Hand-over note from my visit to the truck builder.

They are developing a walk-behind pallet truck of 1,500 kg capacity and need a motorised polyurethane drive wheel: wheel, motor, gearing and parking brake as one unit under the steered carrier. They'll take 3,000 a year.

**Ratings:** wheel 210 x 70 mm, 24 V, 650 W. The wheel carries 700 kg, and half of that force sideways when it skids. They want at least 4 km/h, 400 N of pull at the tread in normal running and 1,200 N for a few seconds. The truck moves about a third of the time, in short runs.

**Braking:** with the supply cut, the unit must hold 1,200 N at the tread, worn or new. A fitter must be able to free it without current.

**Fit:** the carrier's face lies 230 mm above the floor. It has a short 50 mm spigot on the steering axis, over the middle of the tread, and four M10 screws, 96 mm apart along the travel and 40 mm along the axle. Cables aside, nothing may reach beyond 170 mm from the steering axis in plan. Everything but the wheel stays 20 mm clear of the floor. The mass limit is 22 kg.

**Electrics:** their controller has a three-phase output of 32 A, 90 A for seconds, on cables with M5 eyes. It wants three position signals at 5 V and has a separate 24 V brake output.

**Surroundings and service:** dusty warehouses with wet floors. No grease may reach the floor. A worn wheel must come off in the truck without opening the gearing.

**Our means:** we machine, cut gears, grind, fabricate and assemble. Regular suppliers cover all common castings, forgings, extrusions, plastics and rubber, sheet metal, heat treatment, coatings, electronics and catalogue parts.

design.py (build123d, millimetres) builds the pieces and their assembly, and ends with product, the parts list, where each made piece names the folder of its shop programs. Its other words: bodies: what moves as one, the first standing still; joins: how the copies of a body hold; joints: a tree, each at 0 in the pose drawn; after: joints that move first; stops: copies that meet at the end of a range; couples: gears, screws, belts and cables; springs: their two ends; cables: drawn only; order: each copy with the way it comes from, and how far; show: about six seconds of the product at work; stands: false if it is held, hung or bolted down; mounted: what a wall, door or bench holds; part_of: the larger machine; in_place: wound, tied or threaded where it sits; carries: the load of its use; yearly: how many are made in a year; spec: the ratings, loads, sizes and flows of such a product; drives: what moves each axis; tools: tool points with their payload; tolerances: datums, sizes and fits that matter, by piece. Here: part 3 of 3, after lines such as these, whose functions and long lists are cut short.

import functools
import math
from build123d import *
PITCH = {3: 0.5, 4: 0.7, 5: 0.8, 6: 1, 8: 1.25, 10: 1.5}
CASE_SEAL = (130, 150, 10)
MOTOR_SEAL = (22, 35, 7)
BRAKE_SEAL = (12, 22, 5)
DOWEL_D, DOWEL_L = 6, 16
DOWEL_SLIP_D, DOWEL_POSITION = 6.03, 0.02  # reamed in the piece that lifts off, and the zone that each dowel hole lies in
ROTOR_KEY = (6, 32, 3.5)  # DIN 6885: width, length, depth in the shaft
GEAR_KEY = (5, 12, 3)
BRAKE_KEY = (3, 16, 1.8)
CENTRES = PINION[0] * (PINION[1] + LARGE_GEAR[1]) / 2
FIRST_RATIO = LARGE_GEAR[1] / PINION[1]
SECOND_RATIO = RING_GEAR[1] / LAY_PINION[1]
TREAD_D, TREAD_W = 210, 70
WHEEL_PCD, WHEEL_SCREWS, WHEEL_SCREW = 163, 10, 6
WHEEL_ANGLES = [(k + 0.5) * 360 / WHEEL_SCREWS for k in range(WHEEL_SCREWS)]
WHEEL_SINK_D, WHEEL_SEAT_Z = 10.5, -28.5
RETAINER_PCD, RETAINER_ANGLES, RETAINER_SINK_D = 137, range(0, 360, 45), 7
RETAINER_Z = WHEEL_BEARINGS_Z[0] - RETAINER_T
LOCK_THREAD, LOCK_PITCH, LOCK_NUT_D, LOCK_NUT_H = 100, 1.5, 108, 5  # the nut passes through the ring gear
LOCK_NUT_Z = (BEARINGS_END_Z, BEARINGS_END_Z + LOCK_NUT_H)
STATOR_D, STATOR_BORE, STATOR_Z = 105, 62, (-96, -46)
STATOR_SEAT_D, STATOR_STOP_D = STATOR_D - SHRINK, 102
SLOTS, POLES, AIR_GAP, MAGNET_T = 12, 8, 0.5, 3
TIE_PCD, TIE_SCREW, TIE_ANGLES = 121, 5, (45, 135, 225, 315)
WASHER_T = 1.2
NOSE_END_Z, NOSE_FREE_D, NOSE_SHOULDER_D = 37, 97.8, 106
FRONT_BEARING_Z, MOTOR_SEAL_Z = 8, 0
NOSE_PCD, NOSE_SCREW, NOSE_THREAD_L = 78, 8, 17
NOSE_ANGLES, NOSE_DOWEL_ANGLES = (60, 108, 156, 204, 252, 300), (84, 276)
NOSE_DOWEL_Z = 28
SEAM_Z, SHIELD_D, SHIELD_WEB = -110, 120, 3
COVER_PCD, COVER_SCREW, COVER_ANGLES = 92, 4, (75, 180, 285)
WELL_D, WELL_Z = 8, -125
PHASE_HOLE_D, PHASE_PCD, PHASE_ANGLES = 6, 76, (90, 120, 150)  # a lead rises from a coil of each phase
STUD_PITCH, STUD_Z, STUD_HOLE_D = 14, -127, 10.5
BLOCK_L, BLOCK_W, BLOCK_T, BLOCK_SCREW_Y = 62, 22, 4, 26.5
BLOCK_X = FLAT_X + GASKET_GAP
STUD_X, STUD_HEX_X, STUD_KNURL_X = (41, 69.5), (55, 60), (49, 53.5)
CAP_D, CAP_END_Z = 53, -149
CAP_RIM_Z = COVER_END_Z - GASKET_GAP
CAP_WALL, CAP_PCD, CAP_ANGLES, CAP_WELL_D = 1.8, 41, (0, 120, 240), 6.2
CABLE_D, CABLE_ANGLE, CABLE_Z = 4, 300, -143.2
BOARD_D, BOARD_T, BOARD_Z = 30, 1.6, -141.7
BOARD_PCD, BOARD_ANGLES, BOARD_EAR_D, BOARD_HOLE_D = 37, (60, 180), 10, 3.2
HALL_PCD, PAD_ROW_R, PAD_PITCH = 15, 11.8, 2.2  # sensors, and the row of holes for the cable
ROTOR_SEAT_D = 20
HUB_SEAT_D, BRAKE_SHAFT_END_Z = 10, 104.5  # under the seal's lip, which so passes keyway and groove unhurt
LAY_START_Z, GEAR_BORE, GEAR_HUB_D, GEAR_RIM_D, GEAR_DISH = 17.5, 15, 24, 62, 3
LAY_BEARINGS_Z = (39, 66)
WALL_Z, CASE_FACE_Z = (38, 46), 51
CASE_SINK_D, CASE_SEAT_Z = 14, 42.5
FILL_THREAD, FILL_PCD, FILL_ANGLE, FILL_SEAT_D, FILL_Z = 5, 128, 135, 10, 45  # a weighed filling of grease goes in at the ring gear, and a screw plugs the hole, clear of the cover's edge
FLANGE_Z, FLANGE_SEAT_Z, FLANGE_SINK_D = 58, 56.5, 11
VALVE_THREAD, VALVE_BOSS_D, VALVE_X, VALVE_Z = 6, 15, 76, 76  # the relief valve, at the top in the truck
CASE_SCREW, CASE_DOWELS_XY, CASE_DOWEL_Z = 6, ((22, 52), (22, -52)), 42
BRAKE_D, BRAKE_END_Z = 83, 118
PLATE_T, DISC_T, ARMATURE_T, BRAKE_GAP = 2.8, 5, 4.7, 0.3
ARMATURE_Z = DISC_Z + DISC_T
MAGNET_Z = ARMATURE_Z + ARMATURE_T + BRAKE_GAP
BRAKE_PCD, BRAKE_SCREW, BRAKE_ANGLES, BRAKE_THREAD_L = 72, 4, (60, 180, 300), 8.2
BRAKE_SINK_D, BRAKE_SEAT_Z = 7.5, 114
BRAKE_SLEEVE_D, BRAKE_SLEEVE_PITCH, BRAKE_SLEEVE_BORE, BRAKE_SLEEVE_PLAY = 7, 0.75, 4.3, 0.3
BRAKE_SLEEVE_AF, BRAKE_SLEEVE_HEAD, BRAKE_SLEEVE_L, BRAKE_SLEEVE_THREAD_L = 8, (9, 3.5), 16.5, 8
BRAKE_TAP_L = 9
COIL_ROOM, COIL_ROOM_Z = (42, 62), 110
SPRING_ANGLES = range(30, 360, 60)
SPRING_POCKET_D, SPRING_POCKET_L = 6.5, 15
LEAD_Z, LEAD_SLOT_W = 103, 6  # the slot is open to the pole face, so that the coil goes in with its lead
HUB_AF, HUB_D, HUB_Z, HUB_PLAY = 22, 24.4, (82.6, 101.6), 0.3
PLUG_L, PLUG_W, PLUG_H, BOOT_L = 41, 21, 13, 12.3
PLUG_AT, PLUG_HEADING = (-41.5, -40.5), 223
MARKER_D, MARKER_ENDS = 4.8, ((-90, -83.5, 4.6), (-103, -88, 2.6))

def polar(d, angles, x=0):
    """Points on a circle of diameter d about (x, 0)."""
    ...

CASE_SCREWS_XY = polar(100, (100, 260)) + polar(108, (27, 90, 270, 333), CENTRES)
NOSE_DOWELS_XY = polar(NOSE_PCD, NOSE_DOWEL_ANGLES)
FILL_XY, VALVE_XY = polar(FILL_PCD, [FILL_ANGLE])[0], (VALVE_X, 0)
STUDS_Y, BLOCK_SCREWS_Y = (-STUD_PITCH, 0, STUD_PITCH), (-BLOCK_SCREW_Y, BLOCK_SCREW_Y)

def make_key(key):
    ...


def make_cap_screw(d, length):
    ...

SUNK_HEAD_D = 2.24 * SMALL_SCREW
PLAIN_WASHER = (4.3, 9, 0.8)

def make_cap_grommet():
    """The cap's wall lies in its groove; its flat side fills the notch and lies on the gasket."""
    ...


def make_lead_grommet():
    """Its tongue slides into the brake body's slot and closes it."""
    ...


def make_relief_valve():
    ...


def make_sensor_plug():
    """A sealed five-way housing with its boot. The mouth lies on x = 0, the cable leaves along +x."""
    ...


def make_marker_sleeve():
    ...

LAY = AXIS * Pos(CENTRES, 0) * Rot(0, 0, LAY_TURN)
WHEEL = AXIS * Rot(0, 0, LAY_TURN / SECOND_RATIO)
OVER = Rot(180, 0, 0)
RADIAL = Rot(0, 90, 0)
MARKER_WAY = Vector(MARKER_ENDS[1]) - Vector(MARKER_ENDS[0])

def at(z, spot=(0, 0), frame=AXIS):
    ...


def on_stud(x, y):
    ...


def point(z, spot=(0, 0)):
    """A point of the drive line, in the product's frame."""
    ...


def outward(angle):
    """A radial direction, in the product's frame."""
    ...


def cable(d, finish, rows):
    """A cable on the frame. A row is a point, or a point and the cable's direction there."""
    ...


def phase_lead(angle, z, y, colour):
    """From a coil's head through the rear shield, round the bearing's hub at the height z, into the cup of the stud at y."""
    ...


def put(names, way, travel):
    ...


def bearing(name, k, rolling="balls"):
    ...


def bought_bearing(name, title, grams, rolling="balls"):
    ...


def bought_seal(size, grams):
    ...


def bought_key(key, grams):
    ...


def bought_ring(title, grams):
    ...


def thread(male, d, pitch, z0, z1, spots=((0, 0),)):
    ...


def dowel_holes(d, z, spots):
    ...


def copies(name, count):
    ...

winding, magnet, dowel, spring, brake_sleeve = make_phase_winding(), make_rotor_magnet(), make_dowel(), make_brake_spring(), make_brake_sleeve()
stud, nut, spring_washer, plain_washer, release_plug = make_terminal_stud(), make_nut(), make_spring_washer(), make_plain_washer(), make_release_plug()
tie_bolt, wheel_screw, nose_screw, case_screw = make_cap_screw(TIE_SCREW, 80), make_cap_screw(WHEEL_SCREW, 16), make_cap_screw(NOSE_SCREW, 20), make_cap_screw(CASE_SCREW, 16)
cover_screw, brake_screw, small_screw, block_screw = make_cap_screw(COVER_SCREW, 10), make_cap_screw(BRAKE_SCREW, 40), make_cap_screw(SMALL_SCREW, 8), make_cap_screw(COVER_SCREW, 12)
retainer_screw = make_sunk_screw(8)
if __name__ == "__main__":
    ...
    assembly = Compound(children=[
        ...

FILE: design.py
        at(sum(STATOR_Z) / 2, (ROTOR_SEAT_D / 2 - ROTOR_KEY[2], 0)) * RADIAL * make_key(ROTOR_KEY),  # Rotor key-1
        at((CASE_FACE_Z + LAY_BEARINGS_Z[1]) / 2, (GEAR_BORE / 2 - GEAR_KEY[2], 0), LAY) * RADIAL * make_key(GEAR_KEY),  # Gear key-1
        at(sum(HUB_Z) / 2, (HUB_SEAT_D / 2 - BRAKE_KEY[2], 0)) * RADIAL * make_key(BRAKE_KEY),  # Brake key-1
        *[at(NOSE_DOWEL_Z, spot) * dowel for spot in NOSE_DOWELS_XY],  # Dowel
        *[at(CASE_DOWEL_Z, spot) * dowel for spot in CASE_DOWELS_XY],  # Dowel
        *[at(SEAM_Z - WASHER_T, spot) * OVER * tie_bolt for spot in polar(TIE_PCD, TIE_ANGLES)],  # Tie bolt
        *[at(SEAM_Z - WASHER_T, spot) * spring_washer for spot in polar(TIE_PCD, TIE_ANGLES)],  # Spring washer
        *[at(WHEEL_SEAT_Z, spot, WHEEL) * OVER * wheel_screw for spot in polar(WHEEL_PCD, WHEEL_ANGLES)],  # Wheel screw
        *[at(RETAINER_Z + (RETAINER_SINK_D - SUNK_HEAD_D) / 2, spot, WHEEL) * OVER * retainer_screw for spot in polar(RETAINER_PCD, RETAINER_ANGLES)],  # Retainer screw
        *[at(CASE_SEAT_Z, spot) * nose_screw for spot in polar(NOSE_PCD, NOSE_ANGLES)],  # Nose screw
        *[at(FLANGE_SEAT_Z, spot) * case_screw for spot in CASE_SCREWS_XY],  # Case screw
        *[at(WELL_Z, spot) * OVER * cover_screw for spot in polar(COVER_PCD, COVER_ANGLES)],  # Cover screw
        *[at(BRAKE_SEAT_Z, spot) * brake_screw for spot in polar(BRAKE_PCD, BRAKE_ANGLES)],  # Brake screw
        *[at(BOARD_Z - BOARD_T, spot) * OVER * small_screw for spot in polar(BOARD_PCD, BOARD_ANGLES)],  # Board screw
        *[at(CAP_RIM_Z - CAP_WALL, spot) * OVER * small_screw for spot in polar(CAP_PCD, CAP_ANGLES)],  # Cap screw
        *[on_stud(BLOCK_X + BLOCK_T, y) * plain_washer for y in BLOCK_SCREWS_Y],  # Block washer
        *[on_stud(BLOCK_X + BLOCK_T + PLAIN_WASHER[2], y) * block_screw for y in BLOCK_SCREWS_Y],  # Block screw
        *[on_stud(STUD_HEX_X[1], y) * spring_washer for y in STUDS_Y],  # Spring washer
        *[on_stud(STUD_HEX_X[1] + WASHER_T, y) * nut for y in STUDS_Y],  # Terminal nut
        at(FILL_Z, FILL_XY) * make_cap_screw(FILL_THREAD, 8),  # Grease plug-1
        at(VALVE_Z, VALVE_XY) * make_relief_valve(),  # Relief valve-1
        at(CABLE_Z) * Rot(0, 0, CABLE_ANGLE) * RADIAL * make_cap_grommet(),  # Cap grommet-1
        at(LEAD_Z) * RADIAL * make_lead_grommet(),  # Lead grommet-1
        Pos(*PLUG_AT) * Rot(0, 0, PLUG_HEADING) * make_sensor_plug(),  # Sensor plug-1
        Plane(MARKER_ENDS[0], z_dir=MARKER_WAY).location * make_marker_sleeve(),  # Marker sleeve-1
    ])

BRAKE_SIDE, MOTOR_SIDE, PAD_SIDE = [1, 0, 0], [-1, 0, 0], [0, 0, -1]
MOTOR = "frameless brushless motor 105 x 50, 12 slots, 8 poles, 24 V, 650 W, 3000 rpm, 2.1 N m, 6 N m peak"
WHEEL_LOAD, SKID = 6900, 3450  # newtons from the floor, and sideways when the tread skids
CAP_JACKET_END = point(CABLE_Z, polar(44, [CABLE_ANGLE])[0])
PLUG_WAY = Vector(*polar(2, [PLUG_HEADING])[0])
BOOT_END = Vector(*PLUG_AT, PLUG_H / 2) + PLUG_WAY * (PLUG_L + BOOT_L)
LEAD_END, LEAD_WAY = Vector(30, -87.5, CABLE_D / 2), Vector(-0.62, 0.78, 0)
WIRE_PADS = [(Rot(0, 0, CABLE_ANGLE) * Pos(PAD_ROW_R, k * PAD_PITCH)).position for k in range(-2, 3)]

product = {
    "name": "Horizontal traction drive wheel 210 x 70, 24 V, 650 W",
    "yearly": 3000,
    "part_of": "walk-behind pallet truck",
    "stands": False,
    "mounted": ["Gear case-1"],
    "pieces": {
        # The ductile iron is EN-GJS-600-10 for the gear case and EN-GJS-500-7 for the other castings.
        "Gear case": {"folder": "gear_case", "material": "ductile iron", "finish": "gloss black paint"},
        "Gear cover": {"folder": "gear_cover", "material": "ductile iron", "finish": "gloss black paint"},
        "Front shield": {"folder": "front_shield", "material": "ductile iron", "finish": "black paint", "threads": thread(True, LOCK_THREAD, LOCK_PITCH, *LOCK_NUT_Z)},
        "Finned shell": {"folder": "finned_shell", "material": "aluminium 6063-T6", "finish": "aluminium"},
        "Rear shield": {"folder": "rear_shield", "material": "aluminium A380", "finish": "#8f8c89 paint"},
        "Rear cover": {"folder": "rear_cover", "material": "aluminium A380", "finish": "#8f8c89 paint"},
        "Sensor cap": {"folder": "sensor_cap", "material": "PA6-GF30", "finish": "black plastic"},
        "Cap gasket": {"folder": "cap_gasket", "material": "foam", "finish": "black rubber"},
        "Terminal block": {"folder": "terminal_block", "material": "PBT-GF30 V0", "finish": "black plastic"},
        "Terminal stud": {"folder": "terminal_stud", "material": "brass C360", "finish": "brass"},
        "Block gasket": {"folder": "block_gasket", "material": "foam", "finish": "black rubber"},
        "Hall board": {"folder": "hall_board", "material": "FR4", "finish": "green"},
        "Tread": {"folder": "tread", "material": "rubber PU", "finish": "#e0a030 plastic"},  # cast polyurethane, 93 Shore A
        "Wheel core": {"folder": "wheel_core", "material": "ductile iron", "finish": "black paint"},
        "Toothed sleeve": {"folder": "toothed_sleeve", "material": "alloy steel 42CrMo4", "finish": "blackened steel"},
        "Bearing spacer": {"folder": "bearing_spacer", "material": "mild steel S235", "finish": "steel"},
        "Inner spacer": {"folder": "inner_spacer", "material": "mild steel S235", "finish": "steel"},
        "Bearing retainer": {"folder": "bearing_retainer", "material": "mild steel S235", "finish": "black paint"},
        "Lock nut": {"folder": "lock_nut", "material": "steel C45", "finish": "steel", "threads": thread(False, LOCK_THREAD, LOCK_PITCH, *LOCK_NUT_Z)},
        "Motor shaft": {"folder": "motor_shaft", "material": "alloy steel 42CrMo4", "finish": "ground steel"},
        "Motor pinion": {"folder": "motor_pinion", "material": "case-hardening steel 16MnCr5", "finish": "ground steel"},
        "Countershaft": {"folder": "countershaft", "material": "case-hardening steel 16MnCr5", "finish": "ground steel"},
        "Large gear": {"folder": "large_gear", "material": "case-hardening steel 16MnCr5", "finish": "steel"},
        "Brake body": {"folder": "brake_body", "material": "mild steel S235", "finish": "nickel",
                       "threads": thread(False, BRAKE_SLEEVE_D, BRAKE_SLEEVE_PITCH, MAGNET_Z, MAGNET_Z + BRAKE_TAP_L, polar(BRAKE_PCD, BRAKE_ANGLES))},
        "Brake plate": {"folder": "brake_plate", "material": "steel C45", "finish": "phosphated steel"},
        "Friction disc": {"folder": "friction_disc", "material": "bakelite", "finish": "#4a3a2c plastic"},  # phenolic friction compound, friction 0.30 to 0.36 on steel
        "Armature": {"folder": "armature", "material": "mild steel S235", "finish": "phosphated steel"},
        "Brake hub": {"folder": "brake_hub", "material": "steel C45", "finish": "zinc steel"},
        "Brake sleeve": {"folder": "brake_sleeve", "material": "free-cutting steel 11SMnPb30", "finish": "zinc steel",
                         "threads": thread(True, BRAKE_SLEEVE_D, BRAKE_SLEEVE_PITCH, BRAKE_SLEEVE_L - BRAKE_SLEEVE_THREAD_L, BRAKE_SLEEVE_L)},
        "Brake spring": {"folder": "brake_spring", "material": "spring steel", "finish": "spring steel"},
        "Dust band": {"folder": "dust_band", "material": "rubber EPDM", "finish": "#30343a rubber"},
        "Brake coil": {"bought": "solenoid coil 62 x 42 x 17, potted, 24 V, 25 W", "material": "copper", "finish": "copper", "grams": 140},
        "Hole plug": {"bought": "hole plug 25 mm, flat head 30, panel 0.8 to 3.2", "material": "pa66", "finish": "black plastic", "grams": 2},
        "Release plug": {"bought": "push-in blanking plug for a 4.5 mm hole, head 7", "material": "LDPE", "finish": "black plastic", "grams": 0.1},
        "Stator stack": {"bought": MOTOR, "material": "laminated silicon steel", "finish": "steel", "grams": 1490},
        "Phase winding": {"bought": MOTOR, "material": "copper", "finish": "copper", "grams": 190},
        "Rotor core": {"bought": MOTOR, "material": "laminated silicon steel", "finish": "steel", "grams": 700},
        "Rotor magnet": {"bought": MOTOR, "material": "neodymium magnet", "finish": "nickel", "grams": 22},
        "Target magnet": {"bought": "ring magnet 20 x 10 x 5, bonded, eight poles on its face, D-bore with a north pole on the flat", "material": "bonded neodymium magnet", "finish": "dark grey plastic", "grams": 7},
        **bought_bearing("Wheel bearing", "angular contact ball bearing 71820 AC-2RS, 100 x 125 x 13, 25 degrees, 18.3 kN", 310),
        **bought_bearing("Bearing 6203", "ball bearing 6203-2RS, 17 x 40 x 12", 65),
        **bought_bearing("Roller bearing", "cylindrical roller bearing NJ 203, 17 x 40 x 12, 14.3 kN static", 70, "rollers"),
        **bought_bearing("Bearing 6202", "ball bearing 6202-2RS, 15 x 35 x 11", 45),
        **bought_bearing("Bearing 6201", "ball bearing 6201-2RS, 12 x 32 x 10", 37),
        **bought_bearing("Bearing 6001", "ball bearing 6001-2RS, 12 x 28 x 8", 21),
        "Case seal": bought_seal(CASE_SEAL, 75),
        "Motor seal": bought_seal(MOTOR_SEAL, 9),
        "Brake seal": bought_seal(BRAKE_SEAL, 3),
        "Bore circlip": bought_ring("bore circlip DIN 472 40 x 1.75, groove 42.5 x 1.85", 5),

        "Shaft circlip": bought_ring("shaft circlip DIN 471 17 x 1, groove 16.2 x 1.1", 0.8),
        "Hub circlip": bought_ring("shaft circlip DIN 471 10 x 1, groove 9.6 x 1.1", 0.3),
        "Wave washer": bought_ring("wave spring washer for bearing 6202, 34.6 x 29 x 0.4, 60 N", 0.9),
        "Rotor key": bought_key(ROTOR_KEY, 8.7),
        "Gear key": bought_key(GEAR_KEY, 2.1),
        "Brake key": bought_key(BRAKE_KEY, 1.1),
        "Dowel": {"bought": "ISO2338 6x16"},
        # The lock nut and all screws without a spring washer are set with medium thread-locker, which also seals those that open into a room
        "Tie bolt": {"bought": "ISO4762 M5x80", "finish": "blackened steel"},
        "Spring washer": {"bought": "spring lock washer M5, DIN 127 B, 5.1 x 9.2 x 1.2", "material": "spring steel", "finish": "blackened steel", "grams": 0.4},
        "Wheel screw": {"bought": "ISO4762 M6x16", "finish": "blackened steel"},
        "Retainer screw": {"bought": "ISO10642 M3x8", "finish": "blackened steel"},
        "Nose screw": {"bought": "ISO4762 M8x20", "finish": "blackened steel"},
        "Case screw": {"bought": "ISO4762 M6x16", "finish": "blackened steel"},
        "Cover screw": {"bought": "ISO4762 M4x10", "finish": "blackened steel"},
        "Brake screw": {"bought": "ISO4762 M4x40", "finish": "blackened steel"},
        "Board screw": {"bought": "ISO4762 M3x8"},
        "Cap screw": {"bought": "ISO4762 M3x8", "finish": "blackened steel"},
        "Block screw": {"bought": "ISO4762 M4x12"},
        "Block washer": {"bought": "ISO7089 M4"},
        "Terminal nut": {"bought": "ISO4032 M5", "finish": "brass"},
        # The gear room holds a weighed filling of lithium grease; the joints of the gear cover, the shell and the rear cover take liquid gasket
        "Grease plug": {"bought": "ISO4762 M5x8", "finish": "blackened steel"},
        "Relief valve": {"bought": "grease relief valve M6, opens at 0.1 to 0.2 bar", "material": "zinc steel", "finish": "zinc steel", "grams": 3.2,
                         "threads": thread(True, VALVE_THREAD, PITCH[VALVE_THREAD], -5.5, 0)},
        "Cap grommet": {"bought": "slide-in rubber grommet, strain relief for a 4 mm cable, 5.4 mm notch", "material": "rubber", "finish": "black rubber", "grams": 0.2},
        "Lead grommet": {"bought": "slide-in rubber grommet, strain relief for a 4 mm cable, 6 mm slot", "material": "rubber", "finish": "black rubber", "grams": 0.8},
        "Sensor plug": {"bought": "sealed latching cable plug, 5 ways, 1.5 mm tabs, with boot", "material": "pa66", "finish": "black plastic", "grams": 12},
        "Marker sleeve": {"bought": "cable marker sleeve 4 x 14, heat-shrink", "material": "PVC", "finish": "white plastic", "grams": 0.1},
    },
    # Each pair of dowel holes is reamed in one set-up, and gauged
    "tolerances": {
        "Front shield": {"general": "ISO 2768-mK", "features": dowel_holes(DOWEL_D, NOSE_END_Z - 4, NOSE_DOWELS_XY)},
        "Gear case": {"general": "ISO 2768-mK", "features": dowel_holes(DOWEL_SLIP_D, NOSE_END_Z + 4, NOSE_DOWELS_XY) + dowel_holes(DOWEL_D, CASE_FACE_Z - 4, CASE_DOWELS_XY)},
        "Gear cover": {"general": "ISO 2768-mK", "features": dowel_holes(DOWEL_SLIP_D, CASE_FACE_Z + 4, CASE_DOWELS_XY)},
        "Finned shell": {"general": "ISO 2768-mK", "features": [{"at": [0, 0, sum(STATOR_Z) / 2], "d": STATOR_SEAT_D, "size": "H7"}]},  # the stator's seat
    },
    "bodies": {
        "frame": ["Gear case-1"],
        "wheel": ["Tread-1", "Wheel core-1", "Toothed sleeve-1", "Bearing spacer-1", "Bearing retainer-1", *copies("Retainer screw", len(RETAINER_ANGLES)), *copies("Wheel screw", WHEEL_SCREWS),
                  *copies("Wheel bearing outer ring", 2), *copies("Wheel bearing balls", 2)],
        "countershaft": ["Countershaft-1", "Large gear-1", "Gear key-1", *bearing("Roller bearing", 1, "rollers")[1:], *bearing("Bearing 6201", 1)[1:]],
        "rotor": ["Motor shaft-1", "Rotor core-1", *copies("Rotor magnet", POLES), "Rotor key-1", "Target magnet-1", "Motor pinion-1", "Shaft circlip-1", *bearing("Bearing 6203", 1)[1:],
                  *bearing("Bearing 6202", 1)[1:], *bearing("Bearing 6001", 1)[1:], *bearing("Bearing 6001", 2)[1:], "Brake key-1", "Brake hub-1", "Hub circlip-1", "Friction disc-1"],
        "armature": ["Armature-1"],
    },
    "joins": [
        ["Tread-1", "Wheel core-1", "overmould"],  # poured and cured on the primed core
        ["Stator stack-1", "Finned shell-1", "press"],  # shrunk into the heated shell
        *[["Terminal block-1", name, "overmould"] for name in copies("Terminal stud", 3)],
        ["Rotor core-1", "Motor shaft-1", "press"],
        ["Target magnet-1", "Motor shaft-1", "glue"],
        ["Large gear-1", "Countershaft-1", "press"],
        ["Bearing 6203 inner ring-1", "Motor shaft-1", "press"],
        ["Bearing 6202 inner ring-1", "Motor shaft-1", "press"],
        ["Roller bearing inner ring-1", "Countershaft-1", "press"],
        ["Bearing 6201 inner ring-1", "Countershaft-1", "press"],
        *[[ring, "Motor pinion-1", "press"] for ring in copies("Bearing 6001 inner ring", 2)],
        *[[ring, "Toothed sleeve-1", "press"] for ring in copies("Wheel bearing outer ring", 2)],
        ["Case seal-1", "Gear case-1", "press"],
        ["Motor seal-1", "Front shield-1", "press"],
        ["Brake seal-1", "Gear cover-1", "press"],
        ["Dowel-1", "Front shield-1", "press"],
        ["Dowel-2", "Front shield-1", "press"],
        ["Dowel-3", "Gear case-1", "press"],
        ["Dowel-4", "Gear case-1", "press"],
        ["Bore circlip-1", "Front shield-1", "snap"],
        ["Shaft circlip-1", "Motor shaft-1", "snap"],
        ["Hub circlip-1", "Motor pinion-1", "snap"],
        ["Brake coil-1", "Brake body-1", "glue"],  # potted
        ["Hole plug-1", "Brake body-1", "snap"],
        *[[name, "Brake body-1", "press"] for name in copies("Release plug", 2)],
        ["Lead grommet-1", "Brake body-1", "glue"],  # potted with the coil
        ["Dust band-1", "Brake body-1", "press"],  # stretched over the body and the plate
    ],
    "joints": [
        {"name": "brake", "type": "slide", "on": "frame", "moves": "armature", "at": point(ARMATURE_Z), "axis": BRAKE_SIDE, "range": [0, BRAKE_GAP]},
        {"name": "wheel", "type": "hinge", "on": "frame", "moves": "wheel", "at": point(0), "axis": BRAKE_SIDE, "after": {"brake": BRAKE_GAP}},
        {"name": "countershaft", "type": "hinge", "on": "frame", "moves": "countershaft", "at": point(CASE_FACE_Z, (CENTRES, 0)), "axis": BRAKE_SIDE},
        {"name": "rotor", "type": "hinge", "on": "frame", "moves": "rotor", "at": point(FRONT_BEARING_Z), "axis": BRAKE_SIDE},
    ],
    "stops": [{"joint": "brake", "at": 0, "between": ["Armature-1", "Friction disc-1"]}, {"joint": "brake", "at": BRAKE_GAP, "between": ["Armature-1", "Brake body-1"]}],
    "couples": [
        {"follows": "countershaft", "drive": "wheel", "ratio": SECOND_RATIO, "between": ["Countershaft-1", "Toothed sleeve-1"]},
        {"follows": "rotor", "drive": "countershaft", "ratio": -FIRST_RATIO, "between": ["Motor pinion-1", "Large gear-1"]},
    ],
    "springs": [{"copy": name, "from": ["armature", point(MAGNET_Z - BRAKE_GAP, spot)], "to": ["frame", point(MAGNET_Z + SPRING_POCKET_L, spot)]}
                for name, spot in zip(copies("Brake spring", len(SPRING_ANGLES)), polar(BRAKE_PCD, SPRING_ANGLES))],
    # 2.1 and 6 N m at 3000 rpm, through 26.4 : 1 at 92 %. The springs press with 360 N on a mean radius of 26.5: 5.7 to 6.9 N m at the disc, 150 to 180 at the wheel.
    # Warm and at 20 V, the coil pulls about 670 N across a gap of 0.3 and 400 N across 0.5; the hollow screws reset the gap when wear has made it 0.45.
    "drives": [{"joint": "wheel", "by": ["Stator stack-1", "Rotor core-1"], "rated": 50, "peak": 145, "speed": 680, "brake": True}],
    "tools": [{"on": "Gear case-1", "at": [0, 0, 0], "payload_kg": 700}],
    "carries": [{"on": ["Tread-1"], "newtons": WHEEL_LOAD}],  # the floor's push, toward the pad
    # The truck carries the 24 V battery, the fuses, the controller and the stop button, whose contactor cuts phases and brake coil.
    # Phases U, V, W: the controller's bridge, 24 V, 32 A, 90 A for seconds -> three M5 studs -> 4 mm2 leads, soldered in their cups and sleeved -> windings in star.
    # Brake: the controller's coil output, 24 V, 1.04 A -> two-core cable -> coil. Without current the springs brake.
    # Sensors: the controller's 5 V, 30 mA -> plug -> five-core cable (5 V, ground, Hall U, V, W) -> J1 of the Hall board.
    "cables": [
        cable(CABLE_D, "black rubber", [(CAP_JACKET_END, outward(CABLE_ANGLE)), (point(CABLE_Z, polar(CAP_D + 4, [CABLE_ANGLE])[0]), outward(CABLE_ANGLE)), ((-143.5, -31.5, 97), (-0.15, -0.05, -1)),
                                        (-148, -32, 78), (-156, -34, 57), (-164, -41, 32), (-164, -56, 13), (-157, -70, 4), ((-145, -82, 2), (0.82, -0.57, 0)), ((-125, -89.5, 2), (1, -0.13, 0)),
                                        (MARKER_ENDS[1], -MARKER_WAY), (MARKER_ENDS[0], -MARKER_WAY), (BOOT_END, -PLUG_WAY)]),
        *[cable(0.8, colour, [(point(BOARD_Z - BOARD_T, (pad.X, pad.Y)), MOTOR_SIDE), (point(BOARD_Z - BOARD_T - 2.8, (pad.X * 0.93 + 2, pad.Y * 0.93 - 3.4)), outward(CABLE_ANGLE)),
                              (CAP_JACKET_END, outward(CABLE_ANGLE))])
          for pad, colour in zip(WIRE_PADS, ("red plastic", "black plastic", "yellow plastic", "green plastic", "blue plastic"))],
        cable(CABLE_D, "black rubber", [(point(LEAD_Z, (COIL_ROOM[1] / 2, 0)), PAD_SIDE), (point(LEAD_Z, (BRAKE_D / 2 + 3, 0)), PAD_SIDE), (110, -6, 63), (128, -20, 47), (145, -34, 30), (157, -58, 14),
                                        (153, -85, 5), ((139, -103, 2), (-0.76, -0.65, 0)), (116, -116, 2), (87, -121, 2), (61, -114, 2), (44, -102, 2), (LEAD_END, LEAD_WAY)]),
        *[cable(1.4, colour, [(LEAD_END + Vector(0.6, 0.45, 0) * side, LEAD_WAY), (LEAD_END + Vector(1.4, 1.1, 0) * side + LEAD_WAY * 10, LEAD_WAY)])
          for side, colour in ((-1, "red plastic"), (1, "black plastic"))],
        *[phase_lead(angle, STUD_Z + height, y, colour) for angle, height, y, colour in zip(PHASE_ANGLES, (5, 1, -3), STUDS_Y, ("yellow plastic", "green plastic", "blue plastic"))],
    ],
    "order": [
        {"put": ["Front shield-1"]},
        put("Motor seal-1", BRAKE_SIDE, 45),
        put(["Dowel-1", "Dowel-2"], BRAKE_SIDE, 15),
        {"group": "rotor", "steps": [
            {"put": ["Motor shaft-1"]},
            put("Rotor key-1", PAD_SIDE, 10),
            put(["Rotor core-1", *copies("Rotor magnet", POLES)], MOTOR_SIDE, 100),
            put(bearing("Bearing 6202", 1), MOTOR_SIDE, 40)]},
        put("@rotor", MOTOR_SIDE, 90),
        put(bearing("Bearing 6203", 1), BRAKE_SIDE, 40),  # the shaft stands on its rear end, and the press bears on both rings
        put("Bore circlip-1", BRAKE_SIDE, 30),
        put("Shaft circlip-1", BRAKE_SIDE, 30),
        {"group": "stator", "steps": [{"put": ["Finned shell-1"]}, put(["Stator stack-1", *copies("Phase winding", 3)], MOTOR_SIDE, 75)]},
        put("@stator", MOTOR_SIDE, 115),  # a centre holds the shaft's rear end while the stator is lowered on a guided slide, until the rear shield is on
        {"group": "rear", "steps": [{"put": ["Rear shield-1"]}, put("Wave washer-1", BRAKE_SIDE, 20)]},
        put("@rear", MOTOR_SIDE, 45),
        put(copies("Spring washer", 4), MOTOR_SIDE, 10),
        put(copies("Tie bolt", 4), MOTOR_SIDE, 90),
        put("Target magnet-1", MOTOR_SIDE, 10),
        {"group": "terminals", "steps": [
            {"put": ["Rear cover-1"]},
            put("Block gasket-1", PAD_SIDE, 15),
            {"group": "block", "steps": [{"put": copies("Terminal stud", 3)}, put("Terminal block-1", PAD_SIDE, 25)]},  # moulded round them
            put("@block", PAD_SIDE, 25),
            put(copies("Block washer", 2), PAD_SIDE, 12),
            put(copies("Block screw", 2), PAD_SIDE, 25),
            put(copies("Spring washer", 7)[4:], PAD_SIDE, 15),
            put(copies("Terminal nut", 3), PAD_SIDE, 15)]},
        put("@terminals", MOTOR_SIDE, 35),  # the leads are soldered while the cover is still open
        put(copies("Cover screw", 3), MOTOR_SIDE, 30),
        put("Hall board-1", MOTOR_SIDE, 10),
        put(copies("Board screw", 2), MOTOR_SIDE, 15),  # before they are tightened, the rotor is spun and the board turned until Hall U switches at the zero of the voltage V-W
        put("Cap gasket-1", MOTOR_SIDE, 10),
        put("Cap grommet-1", MOTOR_SIDE, 10),
        put("Sensor cap-1", MOTOR_SIDE, 15),
        put(copies("Cap screw", 3), MOTOR_SIDE, 20),
        {"group": "sleeve", "steps": [
            {"put": ["Toothed sleeve-1"]},
            put(bearing("Wheel bearing", 2), MOTOR_SIDE, 45),  # the wide face of each outer ring goes toward the spacer
            put("Bearing spacer-1", MOTOR_SIDE, 35),
            put("Inner spacer-1", MOTOR_SIDE, 35),
            put(bearing("Wheel bearing", 1), MOTOR_SIDE, 30),
            put("Bearing retainer-1", MOTOR_SIDE, 10),
            put(copies("Retainer screw", len(RETAINER_ANGLES)), MOTOR_SIDE, 15)]},
        put("@sleeve", BRAKE_SIDE, 80),
        put("Lock nut-1", BRAKE_SIDE, 35),
        {"group": "case", "steps": [{"put": ["Gear case-1"]}, put("Case seal-1", MOTOR_SIDE, 75), put(["Dowel-3", "Dowel-4"], BRAKE_SIDE, 15)]},
        put("@case", BRAKE_SIDE, 135),
        put(copies("Nose screw", 6), BRAKE_SIDE, 35),
        {"group": "gears", "steps": [  # they go in meshed, since the pinion's bearings reach over the large gear
            {"put": ["Countershaft-1"]},
            put(bearing("Roller bearing", 1, "rollers"), BRAKE_SIDE, 40),
            put("Gear key-1", PAD_SIDE, 10),
            put("Large gear-1", BRAKE_SIDE, 30),
            put(bearing("Bearing 6201", 1), BRAKE_SIDE, 15),
            {"group": "pinion", "steps": [{"put": ["Motor pinion-1"]}, put(bearing("Bearing 6001", 1), MOTOR_SIDE, 30), put(bearing("Bearing 6001", 2), BRAKE_SIDE, 45)]},
            put("@pinion", outward(180), 20)]},
        put("@gears", BRAKE_SIDE, 70),
        {"group": "cover", "steps": [{"put": ["Gear cover-1"]}, put("Brake seal-1", MOTOR_SIDE, 35), put("Relief valve-1", BRAKE_SIDE, 15)]},
        put("@cover", BRAKE_SIDE, 60),
        put(copies("Case screw", 6), BRAKE_SIDE, 45),
        put("Grease plug-1", BRAKE_SIDE, 20),  # after the grease has been weighed in
        {"group": "wheel", "steps": [{"put": ["Wheel core-1"]}, {"put": ["Tread-1"], "in_place": "poured"}]},
        put("@wheel", MOTOR_SIDE, 190),
        put(copies("Wheel screw", WHEEL_SCREWS), MOTOR_SIDE, 30),
        put("Brake key-1", PAD_SIDE, 10),
        put("Brake hub-1", BRAKE_SIDE, 25),
        put("Hub circlip-1", BRAKE_SIDE, 10),
        put("Brake plate-1", BRAKE_SIDE, 25),
        put("Friction disc-1", BRAKE_SIDE, 25),
        {"group": "magnet", "steps": [
            {"put": ["Brake body-1"]},
            put(["Brake coil-1", "Lead grommet-1"], MOTOR_SIDE, 25),
            put(copies("Brake spring", len(SPRING_ANGLES)), MOTOR_SIDE, 20),
            put("Armature-1", MOTOR_SIDE, 10),
            put(copies("Brake sleeve", 3), MOTOR_SIDE, 20)]},  # their heads now hold armature and springs in
        put("@magnet", BRAKE_SIDE, 30),
        put(copies("Brake screw", 3), BRAKE_SIDE, 50),  # the gap is set with a feeler gauge before they are tightened
        put(["Hole plug-1", *copies("Release plug", 2)], BRAKE_SIDE, 15),
        put("Dust band-1", BRAKE_SIDE, 45),
        put("Marker sleeve-1", [0, 0, 1], 10),
        put("Sensor plug-1", MOTOR_SIDE, 30),
    ],
    "show": [
        {"move": {"brake": BRAKE_GAP}, "seconds": 0.4},
        {"move": {"wheel": 540}, "seconds": 3},
        {"move": {"wheel": 180}, "seconds": 2.2},
        {"move": {"brake": 0}, "seconds": 0.4},
    ],
    "spec": {
        "grams": 19000,
        "size": [268, None, None],
        "volts": 24,
        "watts": 650,
        "mates": [["Gear case-1", "M10"]],
        "loads": [{"on": "Tread-1", "newtons": WHEEL_LOAD, "way": PAD_SIDE, "at": point(0, (-TREAD_D / 2, 0))},  # the floor
                  *[{"on": "Tread-1", "newtons": round(math.hypot(WHEEL_LOAD, SKID)), "way": list(Vector(side * SKID, 0, -WHEEL_LOAD).normalized()), "at": point(0, (-TREAD_D / 2, 0))} for side in (-1, 1)],
                  {"joint": "wheel", "newton_metres": 180}],  # an emergency stop
    },
}
